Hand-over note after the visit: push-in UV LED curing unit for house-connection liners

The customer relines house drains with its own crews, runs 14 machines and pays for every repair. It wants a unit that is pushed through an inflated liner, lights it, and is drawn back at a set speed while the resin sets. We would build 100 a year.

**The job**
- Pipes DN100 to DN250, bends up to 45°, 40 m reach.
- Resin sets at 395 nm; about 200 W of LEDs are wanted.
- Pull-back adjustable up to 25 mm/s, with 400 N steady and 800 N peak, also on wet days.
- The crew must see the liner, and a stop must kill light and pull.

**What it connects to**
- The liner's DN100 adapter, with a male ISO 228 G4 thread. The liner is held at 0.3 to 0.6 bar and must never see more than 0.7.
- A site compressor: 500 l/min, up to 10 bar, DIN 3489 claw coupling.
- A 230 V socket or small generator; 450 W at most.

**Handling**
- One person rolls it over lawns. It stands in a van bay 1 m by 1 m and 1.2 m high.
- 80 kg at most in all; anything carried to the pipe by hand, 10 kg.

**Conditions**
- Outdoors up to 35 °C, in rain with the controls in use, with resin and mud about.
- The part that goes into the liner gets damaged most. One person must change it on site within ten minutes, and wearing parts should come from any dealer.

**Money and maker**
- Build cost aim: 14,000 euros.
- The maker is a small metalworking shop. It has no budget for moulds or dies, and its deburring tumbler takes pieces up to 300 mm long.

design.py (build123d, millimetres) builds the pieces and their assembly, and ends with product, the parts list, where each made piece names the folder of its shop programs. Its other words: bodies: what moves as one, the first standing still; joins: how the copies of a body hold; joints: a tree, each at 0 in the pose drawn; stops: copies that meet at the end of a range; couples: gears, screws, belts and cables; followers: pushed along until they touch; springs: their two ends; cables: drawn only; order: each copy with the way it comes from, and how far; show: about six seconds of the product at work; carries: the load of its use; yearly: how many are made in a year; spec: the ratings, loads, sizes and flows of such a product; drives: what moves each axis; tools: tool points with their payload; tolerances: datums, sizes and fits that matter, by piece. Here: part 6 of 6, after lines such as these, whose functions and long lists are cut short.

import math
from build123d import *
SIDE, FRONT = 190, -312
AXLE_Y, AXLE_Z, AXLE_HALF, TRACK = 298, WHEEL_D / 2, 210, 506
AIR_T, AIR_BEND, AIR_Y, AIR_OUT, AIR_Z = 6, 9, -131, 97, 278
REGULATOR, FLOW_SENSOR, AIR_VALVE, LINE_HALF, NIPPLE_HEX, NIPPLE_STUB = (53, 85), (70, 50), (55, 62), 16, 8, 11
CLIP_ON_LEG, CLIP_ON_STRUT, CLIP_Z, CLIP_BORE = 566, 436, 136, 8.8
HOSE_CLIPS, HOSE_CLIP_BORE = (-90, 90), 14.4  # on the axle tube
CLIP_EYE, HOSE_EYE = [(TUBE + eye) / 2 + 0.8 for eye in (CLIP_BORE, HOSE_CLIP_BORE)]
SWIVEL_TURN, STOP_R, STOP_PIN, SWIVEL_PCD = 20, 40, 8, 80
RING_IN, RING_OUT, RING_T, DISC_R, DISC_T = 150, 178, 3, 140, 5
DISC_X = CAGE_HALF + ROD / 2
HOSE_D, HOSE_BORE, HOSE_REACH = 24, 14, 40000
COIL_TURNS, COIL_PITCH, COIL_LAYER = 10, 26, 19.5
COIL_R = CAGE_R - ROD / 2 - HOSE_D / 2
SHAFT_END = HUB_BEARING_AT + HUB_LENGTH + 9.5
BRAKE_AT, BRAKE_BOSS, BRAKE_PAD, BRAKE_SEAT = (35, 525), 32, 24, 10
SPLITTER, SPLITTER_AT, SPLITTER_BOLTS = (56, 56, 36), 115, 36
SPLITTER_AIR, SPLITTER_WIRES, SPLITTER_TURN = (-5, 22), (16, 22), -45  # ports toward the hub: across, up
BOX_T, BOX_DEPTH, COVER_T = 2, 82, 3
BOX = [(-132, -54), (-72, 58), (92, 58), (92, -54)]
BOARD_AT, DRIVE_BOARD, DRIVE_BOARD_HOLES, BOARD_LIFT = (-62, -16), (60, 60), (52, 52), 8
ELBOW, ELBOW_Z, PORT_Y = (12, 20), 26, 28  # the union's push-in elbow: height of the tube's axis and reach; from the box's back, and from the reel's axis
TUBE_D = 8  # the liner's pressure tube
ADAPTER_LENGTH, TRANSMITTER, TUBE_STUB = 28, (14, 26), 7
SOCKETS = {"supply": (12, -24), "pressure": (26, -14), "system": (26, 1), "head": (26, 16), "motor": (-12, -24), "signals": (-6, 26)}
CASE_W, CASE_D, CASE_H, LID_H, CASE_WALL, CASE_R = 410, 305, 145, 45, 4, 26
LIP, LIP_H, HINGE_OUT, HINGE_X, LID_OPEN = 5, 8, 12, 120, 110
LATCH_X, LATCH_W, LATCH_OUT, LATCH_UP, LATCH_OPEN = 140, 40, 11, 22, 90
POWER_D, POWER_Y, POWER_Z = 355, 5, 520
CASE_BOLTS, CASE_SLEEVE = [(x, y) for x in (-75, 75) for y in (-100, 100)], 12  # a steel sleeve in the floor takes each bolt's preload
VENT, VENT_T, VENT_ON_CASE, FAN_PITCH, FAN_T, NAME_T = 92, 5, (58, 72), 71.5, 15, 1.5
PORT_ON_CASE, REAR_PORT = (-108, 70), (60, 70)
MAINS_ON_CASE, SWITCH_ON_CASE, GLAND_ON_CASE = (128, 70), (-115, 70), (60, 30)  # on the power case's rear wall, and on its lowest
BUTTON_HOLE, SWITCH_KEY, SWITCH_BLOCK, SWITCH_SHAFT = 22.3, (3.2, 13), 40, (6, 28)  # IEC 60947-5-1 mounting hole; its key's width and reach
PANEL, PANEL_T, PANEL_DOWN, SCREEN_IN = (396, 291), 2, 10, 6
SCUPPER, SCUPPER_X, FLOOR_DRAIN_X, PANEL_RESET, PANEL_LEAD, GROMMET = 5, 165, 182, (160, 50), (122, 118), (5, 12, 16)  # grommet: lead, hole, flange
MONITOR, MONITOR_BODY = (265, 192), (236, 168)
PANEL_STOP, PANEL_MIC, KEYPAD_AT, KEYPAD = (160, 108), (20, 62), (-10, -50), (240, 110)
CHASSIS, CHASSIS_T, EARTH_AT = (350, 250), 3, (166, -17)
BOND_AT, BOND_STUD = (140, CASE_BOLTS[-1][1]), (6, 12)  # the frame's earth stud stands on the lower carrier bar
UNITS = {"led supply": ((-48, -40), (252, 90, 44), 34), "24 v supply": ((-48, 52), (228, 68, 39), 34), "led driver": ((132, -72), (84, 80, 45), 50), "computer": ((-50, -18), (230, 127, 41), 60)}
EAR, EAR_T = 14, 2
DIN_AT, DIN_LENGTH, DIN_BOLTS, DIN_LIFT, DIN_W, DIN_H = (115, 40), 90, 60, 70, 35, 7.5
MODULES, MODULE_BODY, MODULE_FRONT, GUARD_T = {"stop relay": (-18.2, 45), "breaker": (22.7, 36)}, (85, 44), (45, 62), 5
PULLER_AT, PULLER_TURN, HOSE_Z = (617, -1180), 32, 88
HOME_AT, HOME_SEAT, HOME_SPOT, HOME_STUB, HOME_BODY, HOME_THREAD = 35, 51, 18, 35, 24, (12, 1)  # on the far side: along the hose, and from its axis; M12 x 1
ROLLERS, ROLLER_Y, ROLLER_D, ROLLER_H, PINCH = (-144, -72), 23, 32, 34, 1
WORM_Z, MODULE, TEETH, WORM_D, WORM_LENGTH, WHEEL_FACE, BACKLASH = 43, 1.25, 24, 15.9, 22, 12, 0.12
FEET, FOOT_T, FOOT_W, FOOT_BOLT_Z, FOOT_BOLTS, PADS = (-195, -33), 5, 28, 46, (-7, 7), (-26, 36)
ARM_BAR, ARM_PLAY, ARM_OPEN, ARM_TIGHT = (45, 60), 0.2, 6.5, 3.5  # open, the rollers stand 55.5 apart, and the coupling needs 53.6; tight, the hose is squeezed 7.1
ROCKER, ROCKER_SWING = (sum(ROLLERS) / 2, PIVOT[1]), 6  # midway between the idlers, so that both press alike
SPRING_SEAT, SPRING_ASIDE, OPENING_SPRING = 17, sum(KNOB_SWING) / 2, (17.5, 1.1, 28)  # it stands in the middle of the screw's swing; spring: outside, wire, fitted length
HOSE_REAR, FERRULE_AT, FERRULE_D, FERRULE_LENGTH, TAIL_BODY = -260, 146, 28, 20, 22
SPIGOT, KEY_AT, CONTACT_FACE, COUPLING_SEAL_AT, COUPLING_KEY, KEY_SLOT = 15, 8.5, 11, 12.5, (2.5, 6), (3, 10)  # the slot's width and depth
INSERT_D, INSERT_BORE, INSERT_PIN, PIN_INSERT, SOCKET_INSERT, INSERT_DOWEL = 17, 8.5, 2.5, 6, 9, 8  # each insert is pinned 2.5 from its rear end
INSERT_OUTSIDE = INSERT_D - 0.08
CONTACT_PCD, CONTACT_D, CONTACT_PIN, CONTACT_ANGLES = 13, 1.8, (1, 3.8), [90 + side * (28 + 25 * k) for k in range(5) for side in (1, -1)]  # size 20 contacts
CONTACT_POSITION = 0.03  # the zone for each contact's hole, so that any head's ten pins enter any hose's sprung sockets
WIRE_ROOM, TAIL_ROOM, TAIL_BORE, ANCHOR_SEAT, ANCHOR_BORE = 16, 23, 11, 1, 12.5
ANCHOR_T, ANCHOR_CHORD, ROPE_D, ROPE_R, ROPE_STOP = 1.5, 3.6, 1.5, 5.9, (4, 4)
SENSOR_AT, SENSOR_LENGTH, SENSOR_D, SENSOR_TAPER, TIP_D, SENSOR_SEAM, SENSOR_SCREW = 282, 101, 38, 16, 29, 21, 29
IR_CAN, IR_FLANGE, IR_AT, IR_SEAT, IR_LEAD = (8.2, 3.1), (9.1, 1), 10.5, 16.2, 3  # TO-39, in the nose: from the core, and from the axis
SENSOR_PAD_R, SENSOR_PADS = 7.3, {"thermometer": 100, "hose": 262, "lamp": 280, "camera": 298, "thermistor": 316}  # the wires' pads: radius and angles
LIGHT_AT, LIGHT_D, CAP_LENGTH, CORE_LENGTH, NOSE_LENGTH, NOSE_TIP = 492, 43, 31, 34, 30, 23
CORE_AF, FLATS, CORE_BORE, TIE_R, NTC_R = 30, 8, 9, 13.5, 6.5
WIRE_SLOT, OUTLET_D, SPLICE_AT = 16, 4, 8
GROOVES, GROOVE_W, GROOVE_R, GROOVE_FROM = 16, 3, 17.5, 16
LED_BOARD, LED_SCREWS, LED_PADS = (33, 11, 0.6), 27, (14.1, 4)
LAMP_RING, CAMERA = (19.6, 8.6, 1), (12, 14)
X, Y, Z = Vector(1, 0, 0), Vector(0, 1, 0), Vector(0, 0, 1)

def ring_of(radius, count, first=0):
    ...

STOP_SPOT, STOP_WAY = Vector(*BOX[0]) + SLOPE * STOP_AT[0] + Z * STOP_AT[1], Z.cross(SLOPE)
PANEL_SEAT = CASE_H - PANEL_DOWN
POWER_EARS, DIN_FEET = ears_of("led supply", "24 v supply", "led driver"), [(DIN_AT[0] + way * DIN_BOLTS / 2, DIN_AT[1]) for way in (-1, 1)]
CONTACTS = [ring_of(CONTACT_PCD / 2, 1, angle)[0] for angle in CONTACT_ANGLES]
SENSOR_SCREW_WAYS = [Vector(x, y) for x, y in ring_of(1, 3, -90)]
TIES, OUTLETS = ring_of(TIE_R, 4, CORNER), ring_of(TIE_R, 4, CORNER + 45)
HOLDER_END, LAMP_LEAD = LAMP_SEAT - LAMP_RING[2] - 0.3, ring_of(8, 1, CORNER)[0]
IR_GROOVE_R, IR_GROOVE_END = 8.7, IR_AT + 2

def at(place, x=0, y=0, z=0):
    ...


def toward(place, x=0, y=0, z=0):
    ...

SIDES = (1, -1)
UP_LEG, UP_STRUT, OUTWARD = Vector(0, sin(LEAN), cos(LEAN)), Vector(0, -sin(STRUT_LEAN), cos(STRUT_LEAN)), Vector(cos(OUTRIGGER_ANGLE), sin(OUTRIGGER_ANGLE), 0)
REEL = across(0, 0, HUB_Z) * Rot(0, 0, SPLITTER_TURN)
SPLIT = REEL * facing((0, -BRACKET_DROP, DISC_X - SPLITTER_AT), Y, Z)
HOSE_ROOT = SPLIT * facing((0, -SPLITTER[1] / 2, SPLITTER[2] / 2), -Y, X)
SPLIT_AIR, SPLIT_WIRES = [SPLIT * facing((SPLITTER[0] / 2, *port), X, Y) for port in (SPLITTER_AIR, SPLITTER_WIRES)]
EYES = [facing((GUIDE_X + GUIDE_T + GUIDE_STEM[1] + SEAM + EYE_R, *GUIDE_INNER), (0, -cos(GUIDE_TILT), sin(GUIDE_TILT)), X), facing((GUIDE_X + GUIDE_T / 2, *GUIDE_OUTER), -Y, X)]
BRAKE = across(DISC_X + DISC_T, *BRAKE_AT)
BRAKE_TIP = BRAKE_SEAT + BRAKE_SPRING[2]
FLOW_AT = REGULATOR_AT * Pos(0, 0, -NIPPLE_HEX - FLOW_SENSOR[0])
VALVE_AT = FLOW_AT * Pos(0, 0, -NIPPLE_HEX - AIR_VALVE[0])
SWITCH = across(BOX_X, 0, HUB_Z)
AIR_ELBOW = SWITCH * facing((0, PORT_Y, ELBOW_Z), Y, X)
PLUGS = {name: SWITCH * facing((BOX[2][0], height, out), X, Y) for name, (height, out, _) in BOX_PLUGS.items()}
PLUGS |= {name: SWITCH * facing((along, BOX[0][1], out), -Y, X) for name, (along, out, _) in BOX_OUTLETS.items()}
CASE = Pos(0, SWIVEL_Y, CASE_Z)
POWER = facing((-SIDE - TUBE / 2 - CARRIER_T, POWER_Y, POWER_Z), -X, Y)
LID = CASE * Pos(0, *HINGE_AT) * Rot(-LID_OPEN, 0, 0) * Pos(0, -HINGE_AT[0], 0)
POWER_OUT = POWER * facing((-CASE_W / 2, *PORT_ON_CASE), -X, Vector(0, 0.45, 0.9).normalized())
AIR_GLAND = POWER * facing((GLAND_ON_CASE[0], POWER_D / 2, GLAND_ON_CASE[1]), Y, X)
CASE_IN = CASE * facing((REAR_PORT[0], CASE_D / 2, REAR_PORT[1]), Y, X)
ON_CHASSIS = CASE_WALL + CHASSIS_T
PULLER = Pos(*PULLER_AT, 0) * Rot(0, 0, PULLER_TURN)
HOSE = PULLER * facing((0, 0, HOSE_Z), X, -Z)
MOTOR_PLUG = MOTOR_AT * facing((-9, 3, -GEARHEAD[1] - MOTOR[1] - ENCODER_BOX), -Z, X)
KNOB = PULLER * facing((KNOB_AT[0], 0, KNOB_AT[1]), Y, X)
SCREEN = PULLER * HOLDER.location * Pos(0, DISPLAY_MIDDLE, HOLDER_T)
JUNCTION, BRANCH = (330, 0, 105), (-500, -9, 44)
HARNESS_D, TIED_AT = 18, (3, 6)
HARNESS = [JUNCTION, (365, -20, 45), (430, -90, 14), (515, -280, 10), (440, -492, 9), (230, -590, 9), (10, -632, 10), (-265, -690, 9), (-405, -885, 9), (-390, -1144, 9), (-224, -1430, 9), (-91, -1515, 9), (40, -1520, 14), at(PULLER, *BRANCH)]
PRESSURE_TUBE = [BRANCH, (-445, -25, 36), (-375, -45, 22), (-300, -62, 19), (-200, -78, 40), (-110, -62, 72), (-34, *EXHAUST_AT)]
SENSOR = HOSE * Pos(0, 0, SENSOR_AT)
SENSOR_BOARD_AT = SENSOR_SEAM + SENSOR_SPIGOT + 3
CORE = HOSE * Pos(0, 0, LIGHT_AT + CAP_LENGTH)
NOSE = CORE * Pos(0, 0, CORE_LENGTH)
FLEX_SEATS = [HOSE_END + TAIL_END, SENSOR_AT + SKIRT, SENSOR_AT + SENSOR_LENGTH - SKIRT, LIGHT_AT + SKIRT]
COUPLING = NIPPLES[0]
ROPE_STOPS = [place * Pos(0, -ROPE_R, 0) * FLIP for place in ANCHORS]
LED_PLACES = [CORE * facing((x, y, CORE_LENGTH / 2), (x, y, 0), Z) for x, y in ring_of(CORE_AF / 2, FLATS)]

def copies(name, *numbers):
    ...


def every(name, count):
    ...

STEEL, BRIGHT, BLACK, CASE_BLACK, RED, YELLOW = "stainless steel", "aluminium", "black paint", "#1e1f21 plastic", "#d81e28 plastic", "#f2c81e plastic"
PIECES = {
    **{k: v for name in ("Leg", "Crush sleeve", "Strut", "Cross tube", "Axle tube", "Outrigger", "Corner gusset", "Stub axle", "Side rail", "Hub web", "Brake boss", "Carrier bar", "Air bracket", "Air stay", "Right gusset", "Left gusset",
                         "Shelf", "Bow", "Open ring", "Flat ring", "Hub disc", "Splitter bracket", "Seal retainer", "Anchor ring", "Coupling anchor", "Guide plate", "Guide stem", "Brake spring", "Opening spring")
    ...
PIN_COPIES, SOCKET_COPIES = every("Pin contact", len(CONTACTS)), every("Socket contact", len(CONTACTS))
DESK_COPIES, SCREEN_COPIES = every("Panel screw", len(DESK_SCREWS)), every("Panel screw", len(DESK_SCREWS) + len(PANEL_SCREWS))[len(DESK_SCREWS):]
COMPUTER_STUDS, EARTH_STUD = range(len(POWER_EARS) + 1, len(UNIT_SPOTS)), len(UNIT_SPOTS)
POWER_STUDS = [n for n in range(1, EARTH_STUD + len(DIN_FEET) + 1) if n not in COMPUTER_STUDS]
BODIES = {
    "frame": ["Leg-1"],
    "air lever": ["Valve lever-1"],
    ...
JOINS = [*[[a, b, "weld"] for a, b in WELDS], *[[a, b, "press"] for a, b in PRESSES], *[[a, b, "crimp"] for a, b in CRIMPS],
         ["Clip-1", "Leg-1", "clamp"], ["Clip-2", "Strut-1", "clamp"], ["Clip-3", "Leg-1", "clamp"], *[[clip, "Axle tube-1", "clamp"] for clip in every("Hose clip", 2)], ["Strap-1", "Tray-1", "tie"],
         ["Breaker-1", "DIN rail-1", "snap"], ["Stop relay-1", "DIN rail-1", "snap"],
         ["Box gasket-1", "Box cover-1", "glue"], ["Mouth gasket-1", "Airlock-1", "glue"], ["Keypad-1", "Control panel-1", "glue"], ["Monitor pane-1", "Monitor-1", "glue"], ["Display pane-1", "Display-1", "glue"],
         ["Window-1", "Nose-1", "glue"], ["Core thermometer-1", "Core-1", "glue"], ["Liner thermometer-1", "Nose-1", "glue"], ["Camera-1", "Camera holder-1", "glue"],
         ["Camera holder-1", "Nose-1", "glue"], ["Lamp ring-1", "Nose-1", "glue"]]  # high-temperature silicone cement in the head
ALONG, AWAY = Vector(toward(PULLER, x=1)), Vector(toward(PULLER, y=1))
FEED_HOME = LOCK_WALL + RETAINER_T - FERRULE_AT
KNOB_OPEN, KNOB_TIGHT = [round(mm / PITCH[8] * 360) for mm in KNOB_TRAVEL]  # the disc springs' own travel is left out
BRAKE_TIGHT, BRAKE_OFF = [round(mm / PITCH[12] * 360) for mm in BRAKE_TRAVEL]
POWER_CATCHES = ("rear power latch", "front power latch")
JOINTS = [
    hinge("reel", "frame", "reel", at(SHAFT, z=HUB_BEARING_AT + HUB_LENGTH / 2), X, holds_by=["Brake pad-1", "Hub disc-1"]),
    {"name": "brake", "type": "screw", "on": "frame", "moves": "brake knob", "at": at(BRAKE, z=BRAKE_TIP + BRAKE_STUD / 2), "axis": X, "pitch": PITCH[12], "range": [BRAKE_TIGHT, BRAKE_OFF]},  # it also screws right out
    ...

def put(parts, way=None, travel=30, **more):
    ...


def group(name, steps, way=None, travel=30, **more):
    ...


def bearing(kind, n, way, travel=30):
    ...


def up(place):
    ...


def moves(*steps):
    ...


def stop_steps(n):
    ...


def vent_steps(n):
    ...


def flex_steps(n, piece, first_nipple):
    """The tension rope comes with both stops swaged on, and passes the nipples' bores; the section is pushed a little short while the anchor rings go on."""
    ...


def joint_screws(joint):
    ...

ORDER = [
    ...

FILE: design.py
    *group("power chassis", [put("Chassis-1"), put(copies("Chassis stud", *POWER_STUDS), X, 15)], -X, 150), put(every("Case screw", 4), -X, 150),
    *[put(nut, path=moves(X * 30, -Y * 600)) for nut in every("Case nut", 4)],
    put(["LED supply-1", "Control supply-1", "LED driver-1", *every("Earth tag", 2), *every("Rail spacer", 2)], -X, 150), put([*copies("Stud nut", *range(1, len(POWER_EARS) + 1), EARTH_STUD), "Bond screw-1"], -X, 150),
    put(["Main switch-1", "Main switch knob-1"], Y, 32), put("Main switch block-1", path=moves(-Y * 25, -X * 110)),
    put("DIN rail-1", -X, 70), put(every("DIN rail screw", 2), -X, 70), put(["Breaker-1", "Stop relay-1"], -X, 70), put("Guard panel-1", -X, 30), put(every("Guard screw", 4), -X, 15),
    put(["Power case lid-1", *every("Power case latch", 2)], path=moves(Z * 0.9, -X * 50)), put("Hinge pin-1", Y, 62), put("Hinge pin-2", -Y, 62),
    # monitor case
    put("Swivel pad-1", Z), *group("swivel", [put("Swivel hub-1"), put("Stop pin-1", -Z, 20), put("Case plate-1", Z), put(every("Case plate screw", 4), Z, 15)], Z),
    *group("pivot", [put("Swivel screw-1"), put("Swivel spring washer-1", Z), put("Swivel washer-1", Z)], -Z, 25),
    put(["Monitor case-1", "Monitor case handle-1", "Name plate-1"], Z), *vent_steps(3), *vent_steps(4), put("Monitor connector-2", Y, 20),
    put("Small lock nut-3", path=moves(-Y * 35, Z * 100)), put(copies("Case sleeve", 5, 6, 7, 8), Z, 150),
    *group("monitor chassis", [put("Chassis-2"), put(copies("Chassis stud", *COMPUTER_STUDS), -Z, 15)], Z, 150), put(copies("Case screw", 5, 6, 7, 8), Z, 150),
    *[put(f"Case nut-{n}", path=moves(-Z * 10, X * math.copysign(140, x))) for n, (x, _) in enumerate(CASE_BOLTS, 5)], put("Computer-1", Z, 150), put(copies("Stud nut", *COMPUTER_STUDS), Z, 150),
    put("Panel gasket-1", Z), *group("desk", [put("Control panel-1"), put("Lead grommet-1", Z, 8), put("Keypad-1", Z), *stop_steps(2), put("Reset button-1", Z, 20), put("Reset block-1", -Z, 13),
                                              put("Microphone socket-1", Z), put("Small lock nut-4", -Z)], Z, 60), put(DESK_COPIES, Z, 12),
    *group("lid", [put(["Monitor case lid-1", *every("Monitor case latch", 2)]),
                   *group("screen", [put("Screen panel-1"), put(["Monitor-1", "Monitor pane-1"], -up(LID), 35), put(every("Monitor screw", 4), up(LID), 10)], -up(LID), 45),
                   put(SCREEN_COPIES, -up(LID), 12)], Z, 40),
    put("Hinge pin-3", X, 62), put("Hinge pin-4", -X, 62), put("Microphone-1", Z),
    # retraction unit
    *group("retraction unit", [
        put("Gear housing-1"), put(every("Cover dowel", 2), Z, 10), bearing("Roller", 1, Z, 40), bearing("Roller", 2, Z, 40), put(every("Shaft spacer", 2), Z, 30),
        *group("worm", [put("Worm-1"), bearing("Worm", 1, -ALONG, 45), bearing("Worm", 2, ALONG, 10)], -ALONG, 180),
        put(every("Worm wheel", 2), path=[list(AWAY * -3.6), [0, 0, 30]]),
        *[step for n in (1, 2) for step in group(f"shaft {n}", [put(f"Roller shaft-{n}"), bearing("Roller", n + 2, Z, 50), put(f"Key-{n}", ALONG, 5)], Z, 40)],
        put(every("Housing cap", 2), -Z, 6), put("Gear cover-1", Z, 50), put(every("Cover screw", 6), Z, 22),
        put(copies("Shaft spacer", 3, 4), Z, 40), put(copies("Key", 3, 4), ALONG, 5), put(every("Drive roller", 2), Z, 40), put(every("Roller cap", 2), Z, 10), put(every("Roller screw", 2), Z, 15),
        put("Bearing sleeve-1", -ALONG, 45), put("Bearing sleeve-2", ALONG, 45),
        *group("motor", [put(["Motor-1", "Type plate-1", "Gearhead-1", "Motor shaft-1"]), put("Motor plate-1", ALONG), put(every("Motor screw", 4), ALONG, 18), put("Motor connector-1", -ALONG, 12)], -ALONG),
        put(every("Motor plate screw", 3), -ALONG, 22),
        *[step for n in (1, 2) for step in group(f"foot {n}", [put(f"Foot bracket-{n}"), put(copies("Rubber foot", 2 * n - 1, 2 * n), -Z, 8)], -AWAY, 20)],
        put("Distributor-1", -AWAY), put([*every("Rear foot screw", 2), *every("Front foot screw", 2)], -AWAY, 32),
        *group("airlock", [put("Airlock-1"), put("Exhaust valve-1", -ALONG, 12), put("Relief valve-1", AWAY, 12)], ALONG, 50), put(every("Bonded seal", 3), ALONG, 50), put(every("Airlock screw", 3), ALONG, 85),
        put(["Pivot post-1", "Clamp post-1"], AWAY, 40), put(every("Post screw", 8), AWAY, 28),
        put("Handle-1", Z), put("Display dowel-1", -AWAY, 10), put(every("Handle screw", 2), Z, 22), put("Handle bolt-1", -AWAY, 35),
        *group("display", [put("Display holder-1"), put(["Display-1", "Display pane-1"], ALONG, 150), put(every("Upper display screw", 2), -up(SCREEN), 12), put("Display block-1", -up(SCREEN), 10),
                           put(every("Lower display screw", 2), -up(SCREEN), 18)], -AWAY, 40), put("Display bolt-1", -AWAY, 45)], Z, 100),
    put([*every("Harness tie", 2), "Tube marker-1"], Z), put("Hose-1", -ALONG, 600), *group("tail", [put("Hose tail-1"), put("Hose ferrule-1", -ALONG, 25)], ALONG, 25),
    *group("sockets", [put("Socket insert-1"), put(SOCKET_COPIES, -ALONG, 10)], ALONG, 22), put("Insert dowel-1", AWAY, 10), put("Coupling seal-1", ALONG, 15),
    *[put(f"Guide bush-{n}", path=moves(ALONG * 80, -Z * side * 30)) for n, side in zip((1, 2), SIDES)], put("Lip seal-1", ALONG, 180),
    *[put(f"Seal retainer-{n}", path=moves(ALONG * 60, -Z * side * 30)) for n, side in zip((1, 2), SIDES)], put(every("Retainer screw", 4), ALONG, 60), put("Home switch-1", AWAY, 50), put("Mouth gasket-1", ALONG, 160),
    put("Opening spring-1", AWAY),

    *group("swing arm", [put("Arm plate-1"), bearing("Idler", 1, Z, 8), bearing("Idler", 2, Z, 8), put("Rocker block-1", Z), put(every("Arm screw", 2), -Z, 18), put(every("Idler", 2), Z, 10),
                         *group("top plate", [put("Arm plate-2"), bearing("Idler", 3, -Z, 8), bearing("Idler", 4, -Z, 8)], Z, 20), put(copies("Arm screw", 3, 4), Z, 18),
                         *group("bar", [put("Arm bar-1"), put("Arm nut-1", AWAY, 18)], AWAY), put("Rocker pin-1", Z, 42), put("Distance encoder-1", Z, 10), put(every("Encoder screw", 2), Z, 10)], AWAY, 60),
    put("Pivot pin-1", Z, 42), *group("knob", [put("Clamp knob-1"), *[put(part, AWAY, 135) for part in ("Thrust bearing-1", "Disc stack-1", "Thrust sleeve-1", "Spherical washer-1")]], -AWAY, 135),
    put("Knob nut-1", AWAY, 25),
    # head: every joint is a straight push; the light module's leads are soldered to the sensor board last, before the shell is shut over their slack
    *group("head", [
        *flex_steps(1, "Rear flex-1", group("coupling", [put("Coupling nipple-1"), put("Ring nut-1", ALONG, 32)], -ALONG, 18)),
        *group("sensor cap", [put("Sensor cap-1"), put("Cable bush-1", ALONG, 12), put("Sensor seal-1", ALONG, 8), put(every("Board spacer", 2), ALONG, 5), put("Sensor board-1", ALONG, 5),
                              put(every("Sensor board screw", 2), ALONG, 10)], ALONG, 35), *joint_screws(1),
        *group("pins", [put("Pin insert-1"), put(PIN_COPIES, ALONG, 11)], -ALONG, 12), put("Coupling key-1", AWAY, 8),
        *group("front half", [
            put("Core-1"), put("Core thermometer-1", -ALONG, 15), put("Cable sleeve-1", -ALONG, 36),
            *[step for n, place in enumerate(LED_PLACES, 1) for step in (put(f"LED board-{n}", up(place), 5), put(copies("LED screw", 2 * n - 1, 2 * n), up(place), 7))],
            put("LED splice-1", -ALONG, 10), *group("rear cap", [put("Rear cap-1"), put("Glass seal-1", ALONG, 6)], -ALONG, 20), put("Glass sleeve-1", ALONG, 45),
            *group("nose", [put("Nose-1"), put("Glass seal-2", -ALONG, 6), put("Liner thermometer-1", AWAY, 8), put("Window-1", -ALONG, 32), put("Lamp ring-1", -ALONG, 26),
                            *group("camera", [put("Camera holder-1"), put("Camera-1", ALONG, 16)], -ALONG, 30)], ALONG, 10), put(every("Tie screw", 4), ALONG, 70),
            *group("front section", flex_steps(3, "Front flex-1", [put("Flex nipple-2", -ALONG, 18)]), -ALONG, 35), *joint_screws(3),
            put("Sensor shell-1", -ALONG, 35), *joint_screws(2)], ALONG),
        *[put(f"Shell screw-{n}", toward(SENSOR, *way), 10) for n, way in enumerate(SENSOR_SCREW_WAYS, 1)]], ALONG, 20),
]

# ================================================================ cables
def hang(body, place, points, first=None, last=None):
    """A smooth run through points of that place; first and last fix its directions at the ends."""
    spots = [Vector(at(place, *point)) for point in points]
    chords = [(b - a).normalized() for a, b in zip(spots, spots[1:])]
    ways = [toward(place, *first) if first else chords[0], *[(a + b).normalized() for a, b in zip(chords, chords[1:])], toward(place, *last) if last else chords[-1]]
    return [[body, tuple(spot), [round(v, 4) for v in way]] for spot, way in zip(spots, ways)]


def run(body, place, points, radius):
    """Straight runs with round corners."""
    corners = [Vector(*point) for point in points]
    ways = [(b - a).normalized() for a, b in zip(corners, corners[1:])]
    marks = [(corners[0], ways[0])]
    for corner, before, after in zip(corners[1:], ways, ways[1:]):
        cut = radius * math.tan(math.radians(before.get_angle(after) / 2))
        marks += [(corner - before * cut, before), (corner + after * cut, after)]
    return [[body, at(place, *spot), toward(place, *way)] for spot, way in [*marks, (corners[-1], ways[-1])]]


def cable(d, finish, *stretches):
    return {"d": d, "finish": finish, "through": [mark for stretch in stretches for mark in stretch]}


def wire(d, finish, body, place, *points):
    return cable(d, finish, run(body, place, points, 3.2 * d))


def terminal(unit, across_it, end=1):
    (x, y), (length, _, height), _ = UNITS[unit]
    return x + end * (length / 2 - EAR - 4), y + across_it, ON_CHASSIS + height - 8


def over(unit, end, across_it, height):
    """Down from that height to a terminal."""
    spot = terminal(unit, across_it, end)
    return (*spot[:2], height), spot


def on_module(name, side, along, height, out):
    """From a terminal of a rail module, so far outward."""
    return [(DIN_AT[0] + MODULES[name][0] + along, DIN_AT[1] + side * (MODULE_BODY[0] / 2 + way), height) for way in (0, out)]


def from_gland(aside):
    return [(GLAND_ON_CASE[0] + aside, POWER_D / 2 - y, GLAND_ON_CASE[1]) for y in (-22, 36)]


def socket_on_board(name, height):
    spot = (BOARD_AT[0] + SOCKETS[name][0], BOARD_AT[1] + SOCKETS[name][1])
    return (*spot, height), (*spot, BOARD_LIFT + 1.6)


def to_coupling(x, y):
    """Inside the hose, as far as the tail, where the lead's cores part."""
    return run("hose", HOSE, [(x, y, HOSE_REAR), (x, y, FLEX_SEATS[0] + CORES_PART[0])], 0)


def from_coupling(x, y, end):
    """Through the rear section, to that place in the sensor module."""
    return run("hose", COUPLING, [(x, y, CORES_PART[1]), (x, y, 20)], 0) + run("sensor module", HOSE, [(x, y, FLEX_SEATS[1] - 17), (x, y, SENSOR_AT + end)], 0)


def to_contact(lead, angle, *heights):
    """One core: from its lead, past the narrowest place, to its contact's terminal."""
    spots, way = (lead[2:], *[ring_of(r, 1, angle)[0] for r in (4.6, CONTACT_PCD / 2)]), (0, 0, heights[-1] - heights[0])
    return cable(1, lead[1], hang("hose", COUPLING, [(*spot, z) for spot, z in zip(spots, heights)], first=way, last=way))


def from_pad(name, radius, turn):
    """Up from the sensor board into a loop of slack, which lets the shell stand 50 mm off while the lead is soldered."""
    angle = SENSOR_PADS[name]
    loop = [(*ring_of(radius, 1, angle + turn * k / 6)[0], PAD_SIDE + 8 + k) for k in range(1, 7)]
    return hang("sensor module", SENSOR, [(*PAD[name], PAD_SIDE), (*PAD[name], PAD_SIDE + 3), *loop], first=(0, 0, 1))


def across_front(x, y, start=FLEX_SEATS[2] - 16):
    return [*run("sensor module", HOSE, [(x, y, start), (x, y, FLEX_SEATS[2] + 17)], 0), *run("light module", HOSE, [(x, y, FLEX_SEATS[3] - 17), (x, y, FLEX_SEATS[3])], 0)]


def through_core(outside, inside, end):
    """Along the front section and past the LED splice, then gathered into the core's sleeve."""
    return across_front(*outside) + hang("light module", CORE, [(*outside, -SPLICE_AT - 2), (*inside, 0)], first=(0, 0, 1), last=(0, 0, 1)) + run("light module", CORE, [(*inside, 0), (*inside, end)], 0)[1:]


WORLD, JACKET, GREY, BLUE, WHITE = Pos(), "#202124 plastic", "grey plastic", "#1458c8 plastic", "white plastic"
RED_WIRE, EARTH_WIRE = "#c0281e plastic", "#8cb820 plastic"
PAIR = ((RED_WIRE, 0), (JACKET, 1.8))
INSIDE = CASE_W / 2 - 12
LEADS = ((4, RED_WIRE, 0, 2.5), (2, JACKET, -2.5, -1.5), (2, GREY, 2.5, -1.5))  # LED power, video, and the sensor board's 24 V and bus
CONTACT_LEADS, CORES_PART = [LEADS[k] for k in (0, 0, 0, 0, 1, 2, 1, 2, 2, 2)], (-34, 12)
PAD_SIDE, PAD = SENSOR_BOARD_AT + 1.6, {name: ring_of(SENSOR_PAD_R, 1, angle)[0] for name, angle in SENSOR_PADS.items()}
CAMERA_BACK = CORE_LENGTH + HOLDER_END - CAMERA[1]
HOSE_WAY = [
    *hang("reel", REEL, [at(REEL.inverse() * HOSE_ROOT, z=70), (-185, -50, 45), (-225, -130, 70), (-195, -215, 95), (-105, -280, 112), (20, -305, 117), (230, -230, 117), (345, -30, 117),
                         *[(x, y, COIL_PITCH * (4.5 - k)) for k, (x, y) in enumerate(ring_of(COIL_R - COIL_LAYER / 2, 9, 50))]], first=(-1, 0, 0)),
    *hang("frame", WORLD, [(-91, 322, 460), (-90, 245, 590), at(EYES[0])], first=(0, -0.2, 1), last=Vector(toward(EYES[0], z=1)) - X * 0.15),
    *hang("frame", WORLD, [at(EYES[1]), (-177, -260, 657), (-182, -440, 652), (-202, -690, 643), (-235, -911, 600),
                           (-252, -1134, 523), (-235, -1312, 434), (-185, -1449, 327), (-77, -1520, 229), (53, -1509, 155), (191, -1446, 110), at(PULLER, -400, 0, 93)])]
FROM_SLIP_RING = hang("reel", REEL, [(4.8, 0, DISC_X + DISC_T + SHAFT_END - 12), (4.8, 0, DISC_X - 10), at(REEL.inverse() * SPLIT_WIRES, z=22)], first=(0, 0, -1), last=(0, 0, -1))
TO_HOSE = FROM_SLIP_RING + run("reel", SPLIT, [(SPLITTER[0] / 2, *SPLITTER_WIRES), (0, *SPLITTER_WIRES), (0, -SPLITTER[1] / 2, SPLITTER[2] / 2)], 8)

# Rails
#   230 V 2 A: mains inlet, two-pole main switch on the power case's rear wall, breaker, both supplies, all under the guard panel. The earth core goes to its own stud on the chassis,
#     and a bond wire from there to a stud that is welded to the frame; no earth contact is pressed through plastic.
#   48 V 6.7 A: LED supply, stop relay, LED driver (6.4 A), system cable, slip ring (2 x 10 A), hose (2 x 1.3 mm2, 8 V lost), head coupling (two 7.5 A contacts a pole), eight LED boards (about 31 V, 200 W).
#   24 V 2.4 A, always on: control supply, fans, flow sensor, air valve, system cable, computer and screen; at the drive board (J1.1, fuse 2 A) the controller,
#     and behind resettable fuses of 0.5 A each the small display with the home switch, and the reel's encoder with the sensor board.
#   24 V 3.6 A, switched: control supply, stop relay, a core of its own in the system cable, drive board (J1.3, fuse 5 A), bridge. Its plugs are JST VH, 10 A a pin.
#   5 V 0.1 A: the drive board's regulator (controller, encoders, pressure sensor).
#   5 V 0.15 A: the sensor board's step-down converter (camera, thermometers); that board passes 24 V on to the lamp ring.
# Drivers and inputs
#   Motor (1.7 A, limited to 3.6 A): the drive board's bridge (0.2 ohm: 0.6 W, and 1.8 W at 800 N), by the harness, which also brings both encoders, the home switch and the small display's bus (J5). The worm is its brake.
#   UV LEDs: the LED driver's enable input. Its plus is the flow sensor's switching output, so that under 300 l/min the LEDs are dark whatever the software does;
#     its minus is the drive board's PWM output (J3, by the system cable), which follows the keypad's light key and dims to hold the LED boards at 80 C, with the pull slowed in step. That output is off after power-up and after a stop, above 80 C in the core,
#     with the liner under 0.2 bar, and if the sensor board or the computer is silent for a second.
#   Air valve and the flow's reading: the drive board (J3), by the system cable and the gland under the power case. Pressure sensor: the drive board (J6), which shuts the air valve above 0.65 bar in the liner and stops the motor, as the LEDs are dark without air.
#   Thermistor and infrared thermometer (SMBus): the sensor board, RS-485 to the computer, which logs the liner's heat and can set the speed by it. Camera: the computer's video input.
#   Head's position: the idler's encoder, which the hose itself turns, gives position and speed under the motor, however much slack lies before the reel.
#     The absolute encoder in the reel's rotary union (RS-485) only gives the length pushed in with the clamp open, which is taken over when the clamp is shut.
#   End of travel: the home switch sees the hose's ferrule 8 before the seal retainer, stops the pull-back and zeroes the count; a broken lead reads as home.
#     If the idler falls 10% behind the motor's encoder for a second, the rollers slip: motor and LEDs stop.
#   Stop buttons: both contacts of each, in series by the monitor and system cables, are the stop relay's two channels; it cuts the LEDs' 48 V and the switched 24 V. Air, sensors and counts stay on.
#   Reset: the blue button on the control panel, by the same cables to the stop relay's reset input; it is pressed after power-up and after each stop.
# A lead with several cores is drawn as one cable
CABLES = [
    # the hose: from the splitter through the coil, and out of the cage's open side to the retraction unit
    cable(HOSE_D, JACKET, HOSE_WAY, hang("hose", HOSE, [(0, 0, HOSE_REAR), (0, 0, HOSE_REAR + 2)])[:1]),
    # air
    cable(14, JACKET, hang("frame", WORLD, [at(VALVE_AT, z=-30), (-280, 210, 278), (-246, 225, 277), (-205, 226, 270), (-166, 232, 232), (-163, 275, 176), (-140, 316, 140), (HOSE_CLIPS[0], AXLE_Y + HOSE_EYE, AXLE_Z)], first=(0, 1, 0), last=(1, 0, 0)),
          hang("frame", WORLD, [(HOSE_CLIPS[1], AXLE_Y + HOSE_EYE, AXLE_Z), (140, 316, 140), (164, 272, 178), (166, 226, 255), (180, 200, 320), (214, 184, 388), (225, 160, 430), at(PLUGS["air"], z=30)], first=(1, 0, 0), last=(0, -1, 0))),
    cable(8, BLUE, run("frame", AIR_ELBOW, [(6, 0, ELBOW[0]), (ELBOW[1], 0, ELBOW[0])], 0), run("frame", PLUGS["air"], [(0, 0, -BOX_T - ADAPTER_LENGTH), (0, 0, -BOX_T - 14)], 0)),
    cable(8, BLUE, hang("reel", REEL, [at(REEL.inverse() * SPLIT_AIR, z=20), (-4.5, 0, DISC_X - 10), (-4.5, 0, DISC_X + DISC_T + SHAFT_END - 12)], first=(0, 0, 1), last=(0, 0, 1))),
    wire(4, JACKET, "frame", WORLD, at(FLOW_AT, -LINE_HALF, -12, 25), (AIR_GLAND.position.X, AIR_GLAND.position.Y - 2.2, AIR_Z + 12), at(AIR_GLAND, -2.2, 0, 22)),
    wire(4, JACKET, "frame", WORLD, at(VALVE_AT, 16 - AIR_VALVE[1], 0, AIR_VALVE[0] / 2 + 15), (AIR_GLAND.position.X, AIR_GLAND.position.Y + 2.2, AIR_Z), at(AIR_GLAND, 2.2, 0, 22)),
    cable(TUBE_D, WHITE, hang("frame", WORLD, [at(PLUGS["tube"], z=46), (272, -34, 270), (305, -16, 180), JUNCTION], first=(0, 0, -1))),
    cable(TUBE_D, WHITE, hang("frame", PULLER, PRESSURE_TUBE, first=(1, 0, 0), last=(1, 0, 0))),
    # system cable, monitor cable and harness
    cable(14, JACKET, hang("frame", WORLD, [at(POWER_OUT, 58, 0, 28), (-378, -232, 568), (-420, -245, 498), (-434, -250, 388), (-415, -255, 275), (-385, -230, 160), (-365, -125, 48), (-300, -20, 8), (-100, 140, 8),
                                            (100, 250, 8), (178, 335, 30), (188, 378, 130), (198, 375, 240), (235, 345, 340), (258, 255, 405), at(PLUGS["system"], z=84)],
                          first=toward(POWER_OUT, x=1), last=(0, -1, 0))),
    cable(8, JACKET, hang("frame", WORLD, [at(PLUGS["monitor"], z=44), (262, 215, 460), (262, 270, 482), (240, 255, 510), (212, 203, 505), Vector(SIDE + CLIP_EYE, AXLE_Y, AXLE_Z) + UP_STRUT * CLIP_ON_STRUT, (210, 173, 640), (175, 200, 720), (130, 225, 810), (85, 268, 880)], first=(0, 1, 0)),
          hang("monitor case", CASE_IN, [(0, 30, 88), (0, 0, 44)], first=(0, -1, 0.2), last=(0, 0, -1))),
    cable(10, GREY, hang("frame", WORLD, [at(PLUGS["harness"], z=52), (270, 38, 260), (302, 20, 180), JUNCTION], first=(0, 0, -1))),
    cable(HARNESS_D, JACKET, hang("frame", WORLD, HARNESS, last=toward(PULLER, x=1))),
    cable(9, GREY, hang("frame", PULLER, [BRANCH, at(PULLER.inverse() * MOTOR_PLUG, z=34)], first=(1, 0, 0), last=(1, 0, 0))),
    # on the retraction unit
    cable(8, GREY, hang("frame", PULLER, [(-378, -14, WORM_Z + 22), (-352, -32, 84), (-305, -46, 76), (-255, -58, 55), (-214, -59, FOOT_BOLT_Z)], first=(0.3, -0.3, 1), last=(1, 0, 0))),
    wire(4, JACKET, "frame", PULLER, (-177, -59, 38), (-177, -59, 14), (-177, -25, 14), (-70, 72, 14), (-70, 72, 120), at(PULLER.inverse() * SCREEN, -62, 5, -30), at(PULLER.inverse() * SCREEN, -62, 5, 0)),
    wire(3, JACKET, "frame", PULLER, (-166, -59, 38), (-166, -59, 14), (-166, -29, 14), (-24, 100, 14), (HOME_AT, 100, 14), (HOME_AT, 100, HOSE_Z), (HOME_AT, HOME_SEAT + HOME_BODY, HOSE_Z)),
    cable(3, JACKET, run("frame", PULLER, [(-171, -59, 38), (-171, -59, 8), (-171, -25, 8), (-100, 85, 8), (-100, 85, 80)], 10),
          run("rocker", PULLER, [(-125, 75, 116), (ROLLERS[0], 55, 116), (ROLLERS[0], ROLLER_Y + 9.5, 116)], 10)),
    # in the reel and the switch box
    cable(6, GREY, FROM_SLIP_RING),
    wire(6, RED_WIRE, "frame", SWITCH, (82, -6, 60), (24.3, -6, 60)),
    wire(4, GREY, "frame", SWITCH, (82, -12, 53), (60, -12, 53), (36, -34, 40), *socket_on_board("supply", 40)),
    wire(3, WHITE, "frame", SWITCH, (82, -6, 49), (55, -6, 49), (24, -30, 45), (-20, -30, 45), *socket_on_board("system", 45)),
    wire(4, GREY, "frame", SWITCH, (84, 36, 56), (62, 36, 56), (62, 2, 56), (82, 2, 56)),
    wire(3, JACKET, "frame", SWITCH, (84, 40, 62), (28, 40, 62), (14.3, 20.5, 62)),
    wire(4, GREY, "frame", SWITCH, (42, -46, 56), (42, -30, 56), (22, -32, 72), *socket_on_board("motor", 72)),
    wire(3, GREY, "frame", SWITCH, (46, -46, 52), (46, -26, 52), (20, -26, 75), (-30, -20, 75), (-44, 10, 75), (-44, 10, 24), *socket_on_board("signals", 24)),
    wire(2, JACKET, "frame", SWITCH, (-36, BOX[0][1] + TUBE_STUB + TRANSMITTER[1], 56), (-36, -10, 56), (-50, -10, 46), (-50, -26, 30), *socket_on_board("pressure", 30)),
    wire(3, JACKET, "frame", SWITCH, (-25, 0, 30), *socket_on_board("head", 30)),
    wire(4, RED_WIRE, "frame", SWITCH, STOP_SPOT - STOP_WAY * 38 + Z * 8, STOP_SPOT - STOP_WAY * 48 + Z * 8, (-40, 22, 76), (55, 22, 76), (62, -2, 66), (82, -2, 66)),
    # in the power case: mains, earth and bond, the air line's leads, supplies, relay, LED power, the driver's enable, the 24 V that stays on, the switched 24 V with the stop and reset channels, fans
    wire(6, JACKET, "frame", POWER, (INSIDE, MAINS_ON_CASE[0], 73), (170, MAINS_ON_CASE[0], 73), (170, SWITCH_ON_CASE[0] + 18, 73)),
    wire(6, JACKET, "frame", POWER, (CASE_W / 2 - CASE_WALL - SWITCH_BLOCK, SWITCH_ON_CASE[0], 76), (138, SWITCH_ON_CASE[0], 76), *on_module("breaker", -1, 0, 105, 45)[::-1]),
    wire(3, EARTH_WIRE, "frame", POWER, (INSIDE, MAINS_ON_CASE[0] - 4, 64), (178, MAINS_ON_CASE[0] - 4, 64), (178, 110, 9), (178, 0, 9), (EARTH_AT[0] + 3, EARTH_AT[1] + 3, 9)),
    wire(3, EARTH_WIRE, "frame", POWER, (EARTH_AT[0] - 3, EARTH_AT[1] + 3, 9), (160, 10, 13), (160, 80, 13), (BOND_AT[0] + 3, BOND_AT[1] - 3, BOND_STUD[1] + 1)),
    wire(4, JACKET, "frame", POWER, *from_gland(-2.2), (20, 132, 58), (-176, 132, 58), (-176, -102, 64), (-INSIDE, -102, 64)),
    wire(3, WHITE, "frame", POWER, *from_gland(2.2), (74, 110, 58), (74, -64, 58), *over("led driver", -1, 8, 58)),
    wire(5, JACKET, "frame", POWER, *on_module("breaker", 1, 8, 95, 42), (60, 124, 75), *over("24 v supply", 1, 20, 75)),
    wire(5, JACKET, "frame", POWER, *on_module("breaker", 1, -8, 95, 24), (74, 106, 95), *over("led supply", 1, 30, 95)),
    wire(5, RED_WIRE, "frame", POWER, *on_module("stop relay", 1, -10, 112, 20), (-100, 102, 112), *over("led supply", -1, 20, 112)),
    wire(3, RED_WIRE, "frame", POWER, *on_module("stop relay", 1, 8, 120, 32), (-120, 114, 120), *over("24 v supply", -1, 24, 120)),
    wire(5, RED_WIRE, "frame", POWER, on_module("stop relay", -1, -4, 100, 0)[0], *over("led driver", -1, 27, 100)),
    wire(6, RED_WIRE, "frame", POWER, *over("led driver", -1, -25, 70)[::-1], (-150, -112, 70), (-INSIDE, -112, 70)),
    wire(3, WHITE, "frame", POWER, *over("led driver", -1, -8, 62)[::-1], (-140, -108, 62), (-INSIDE, -108, 62)),
    wire(4, RED_WIRE, "frame", POWER, *over("24 v supply", -1, 0, 90)[::-1], (-160, -60, 90), (-165, -108, 78), (-INSIDE, -108, 78)),
    wire(5, GREY, "frame", POWER, *on_module("stop relay", -1, -16, 116, 24), (-120, -103, 72), (-INSIDE, -103, 72)),
    *[wire(1.5, finish, "frame", POWER, *over("24 v supply", -1, y + dy, 128)[::-1], *[(side * (INSIDE - 3), to + dy, z) for z in (128, VENT_ON_CASE[1] + 40)])
      for side, y, to in ((1, 30, 91), (-1, -20, 32)) for finish, dy in PAIR],
    # in the monitor case and its lid
    wire(5, GREY, "monitor case", CASE, (REAR_PORT[0] - 2, CASE_D / 2 - 8, REAR_PORT[1]), (*terminal("computer", 55)[:2], REAR_PORT[1]), terminal("computer", 55)),
    wire(3, RED_WIRE, "monitor case", CASE, (REAR_PORT[0] + 4, CASE_D / 2 - 8, REAR_PORT[1]), (REAR_PORT[0] + 10, PANEL_STOP[1], REAR_PORT[1]), (*PANEL_STOP, REAR_PORT[1]), (*PANEL_STOP, PANEL_SEAT - 36)),
    wire(3, BLUE, "monitor case", CASE, (REAR_PORT[0] + 2, CASE_D / 2 - 8, REAR_PORT[1] + 4), (REAR_PORT[0] + 4, 120, 78), (*PANEL_RESET, 78), (*PANEL_RESET, PANEL_SEAT - 36)),
    wire(2, JACKET, "monitor case", CASE, terminal("computer", -32), (*terminal("computer", -32)[:2], 80), (*KEYPAD_AT, 80), (*KEYPAD_AT, PANEL_SEAT + PANEL_T)),
    *[wire(1.5, finish, "monitor case", CASE, terminal("computer", 20 + dy), (*terminal("computer", 20 + dy)[:2], 80), *[(PANEL_MIC[0] + dy, PANEL_MIC[1], z) for z in (80, PANEL_SEAT + PANEL_T - 22)]) for finish, dy in PAIR],
    *[wire(1.5, finish, "monitor case", CASE, terminal("computer", dy), (*terminal("computer", dy)[:2], 60), (INSIDE - 3 - dy, dy, 60), (INSIDE - 3 - dy, VENT_ON_CASE[0] - 40, 60)) for finish, dy in PAIR],
    cable(5, JACKET, run("monitor case", CASE, [terminal("computer", 38), (*terminal("computer", 38)[:2], 100), (*PANEL_LEAD, 100), (*PANEL_LEAD, PANEL_SEAT + PANEL_T + 3)], 16),
          run("lid", LID, [(142, 128, 4), (142, 128, 24), (90, 118, 24), (90, MONITOR_BODY[1] / 2, 24)], 16)),
    # in the hose, and from its leads to the head coupling's sockets and on from the pins: LED power on four, video on two, 24 V and bus on four
    *[cable(d, finish, TO_HOSE, HOSE_WAY, to_coupling(x, y)) for d, finish, x, y in LEADS],
    *[to_contact(lead, angle, *heights) for lead, angle in zip(CONTACT_LEADS, CONTACT_ANGLES)
      for heights in ((CORES_PART[0], -TAIL_ROOM - 2, -CONTACT_FACE - SOCKET_INSERT), (CORES_PART[1], 0, PIN_INSERT - CONTACT_FACE))],
    # in the head: LED power, video, sensor board, tension ropes (1.3 kN, from stop to stop), thermometers, camera's 5 V and lamp ring
    cable(4, RED_WIRE, from_coupling(*LEADS[0][2:], PAD_SIDE), across_front(0, 2.5), hang("light module", CORE, [(0, 1, -SPLICE_AT - 6), (0, 1, 0)])[:1]),
    *[cable(0.8, finish, hang("light module", CORE * Rot(0, 0, 360 * k / FLATS), [(1.2, 0.5 * side, -SPLICE_AT), (6, (2.7 if k == 6 else 0.5) * side, -2.4), (13.5, 0.5 * side, -2), (16.7, 0.9 * side, 0),
                                                                                 (CORE_AF / 2 + LED_BOARD[2] + 0.4, LED_PADS[1] * side, CORE_LENGTH / 2 - LED_PADS[0])], first=(0, 0, 1)))
      for k in range(FLATS) for finish, side in ((RED_WIRE, -1), (JACKET, 1))],
    cable(2, JACKET, from_coupling(*LEADS[1][2:], PAD_SIDE), through_core((-2.5, -1.5), (-0.8, -0.5), CAMERA_BACK)),
    cable(1.5, GREY, from_coupling(*LEADS[2][2:], PAD_SIDE + 2), run("sensor module", SENSOR, [(*PAD["hose"], PAD_SIDE + 2), (*PAD["hose"], PAD_SIDE)], 0)),
    *[cable(ROPE_D, STEEL, run(rear, ROPE_STOPS[k], [(0, 0, ROPE_STOP[1]), (0, 0, -30)], 0), run(front, ROPE_STOPS[k + 1], [(0, 0, -30), (0, 0, ROPE_STOP[1])], 0))
      for k, rear, front in ((0, "hose", "sensor module"), (2, "sensor module", "light module"))],
    cable(1, JACKET, from_pad("thermometer", 10, 300), through_core((-2.9, 3.9), (0, 1.4), CORE_LENGTH - 14),
          run("light module", NOSE, [(0, 1.4, -4), (0, 1.4, 2), (0, IR_GROOVE_R, 2), (0, IR_GROOVE_R, IR_AT), (0, IR_SEAT, IR_AT)], 2.8)),
    cable(1, RED_WIRE, from_pad("camera", 12, 330), through_core((1, -2.5), (0.7, -1.2), CAMERA_BACK)),
    cable(1, WHITE, from_pad("thermistor", 13.5, 330), across_front(3.8, -1.5), run("light module", CORE, [(NTC_R, 0, -1), (NTC_R, 0, 0)], 0)),

    cable(1, BLUE, from_pad("lamp", 14.8, 240), through_core((-3.6, 1.5), (-1, 1), CORE_LENGTH - 14),
          run("light module", NOSE, [(-1, 1, -4), (-1, 1, 3), (*LAMP_LEAD, 3), (*LAMP_LEAD, HOLDER_END)], 2.5)),
]


def insert_tolerances(length, face):
    """The contacts' holes are placed from the mating face, the outside and the cross pin's hole."""
    return {"general": "ISO 2768-mK", "datums": [[0, -CONTACT_PCD / 2, face], [0, -INSERT_OUTSIDE / 2, length / 2], [COUPLING_KEY[0] / 2, CONTACT_PCD / 2, INSERT_PIN]],
            "features": [{"at": [x, y, length / 2], "d": CONTACT_D, "position": CONTACT_POSITION} for x, y in CONTACTS]}


product = {
    "name": "Push-in UV LED liner curing robot",
    "yearly": 100,
    "pieces": PIECES,
    "bodies": BODIES,
    "joins": JOINS,
    "joints": JOINTS,
    "stops": [*[{"joint": "swivel", "at": side * SWIVEL_TURN, "between": ["Stop pin-1", "Shelf-1"]} for side in SIDES],
              *[{"joint": "lid", "at": end, "between": ["Monitor case lid-1", "Monitor case-1"]} for end in (0, LID_OPEN)],
              *[{"joint": name, "at": end, "between": [f"Monitor case latch-{n}", "Monitor case lid-1"]} for n, name in ((1, "right latch"), (2, "left latch")) for end in (0, LATCH_OPEN)],
              {"joint": "feed", "at": FEED_HOME, "between": ["Hose ferrule-1", "Seal retainer-1"]},
              *[{"joint": "power lid", "at": end, "between": ["Power case lid-1", "Power case-1"]} for end in (-LID_OPEN, 0)],
              *[{"joint": name, "at": end, "between": [f"Power case latch-{n}", "Power case lid-1"]} for n, name in enumerate(POWER_CATCHES, 1) for end in (-LATCH_OPEN, 0)],
              {"joint": "brake", "at": BRAKE_TIGHT, "between": ["Brake knob-1", "Brake boss-1"]},
              {"joint": "knob", "at": KNOB_OPEN, "between": ["Knob nut-1", "Arm nut-1"]},
              *[{"joint": "rocker", "at": side * ROCKER_SWING, "between": ["Rocker block-1", "Arm bar-1"]} for side in SIDES],
              {"joint": "clamp", "at": ARM_TIGHT, "between": ["Arm bar-1", "Clamp post-1"]}],
    "couples": [{"follows": "rear roller", "drive": "feed", "between": ["Drive roller-1", "Hose-1"], "friction": True},
                {"follows": "worm", "drive": "rear roller", "ratio": TEETH, "between": ["Worm-1", "Worm wheel-1"]},
                {"follows": "front roller", "drive": "worm", "ratio": 1 / TEETH, "between": ["Worm wheel-2", "Worm-1"]},
                {"follows": "rear idler", "drive": "feed", "between": ["Idler-1", "Hose-1"], "friction": True},
                {"follows": "front idler", "drive": "feed", "between": ["Idler-2", "Hose-1"], "friction": True}],
    "followers": [{"joint": "clamp", "between": ["Spherical washer-1", "Clamp post-1"], "toward": -1}],
    "springs": [{"copy": "Opening spring-1", "from": ["frame", at(KNOB, SPRING_ASIDE, 0, SPRING_SEAT)], "to": ["swing arm", at(KNOB, SPRING_ASIDE, 0, ARM_BAR[0])]},
                {"copy": "Brake spring-1", "from": ["frame", at(BRAKE, z=BRAKE_SEAT)], "to": ["brake knob", at(BRAKE, z=BRAKE_TIP)]}],
    # 3000 rpm through 6:1 (90%) and the 24:1 worm (45%), on waists of 24: 26 mm/s; 400 N take 0.09 of the motor's 0.16 N m, and 800 N take 3 A.
    # 0.45 N m on the knob (greased bronze nut, needle bearing) pull 570 N through the disc springs; the arm (182 : 84) and the rocker press each idler with 600 N, which squeezes the hose 4.9 (TPU, 26 MPa).
    # With the waists' wedging (1.2) the rollers then hold 500 N on a wet hose (friction 0.35) and 860 N on a dry one (0.6). The arm stands at 2 of its 3.5 degrees: 2.2 of squeeze are left for creep, warmth and wear.
    "drives": [{"joint": "feed", "by": ["Motor-1", "Motor shaft-1"], "rated": 400, "peak": 800, "speed": 25, "brake": True}],
    "tools": [{"on": "Nose-1", "at": at(NOSE, z=NOSE_LENGTH), "payload_kg": 0}],
    "carries": [{"on": ["Tray-1"], "newtons": 70}],
    "tolerances": {"Socket insert": insert_tolerances(SOCKET_INSERT, SOCKET_INSERT), "Pin insert": insert_tolerances(PIN_INSERT, 0)},
    "cables": CABLES,
    "order": ORDER,
    "show": [{"move": {"feed": 200, "reel": 31, "swivel": 15}, "seconds": 1.2},
             {"move": {"rear bend": -35, "front bend": -55}, "seconds": 0.9},
             {"light": True, "seconds": 0.5},
             {"move": {"rear bend": 0, "front bend": 0, "feed": 100, "reel": 15, "swivel": -10}, "seconds": 1.2},
             {"move": {"feed": -100, "reel": -15, "swivel": 0}, "seconds": 2, "steady": True}],
    "spec": {"grams": 64000, "volts": 230, "watts": 450,
             "mates": [["Airlock-1", "G4"]],
             "flows": [{"of": "air", "bar": 1.5, "in": at(HOSE, z=HOSE_REAR + 5), "out": at(NOSE, *OUTLETS[0], GROOVE_FROM - 2), "bore": 2.5}],
             "loads": [{"joint": "feed", "newtons": 400}, {"in": "Airlock-1", "bar": 0.7}, {"in": "Splitter-1", "bar": 10}, {"on": "Claw coupling-1", "newtons": 150, "way": [0, 1, 0]}]},
}
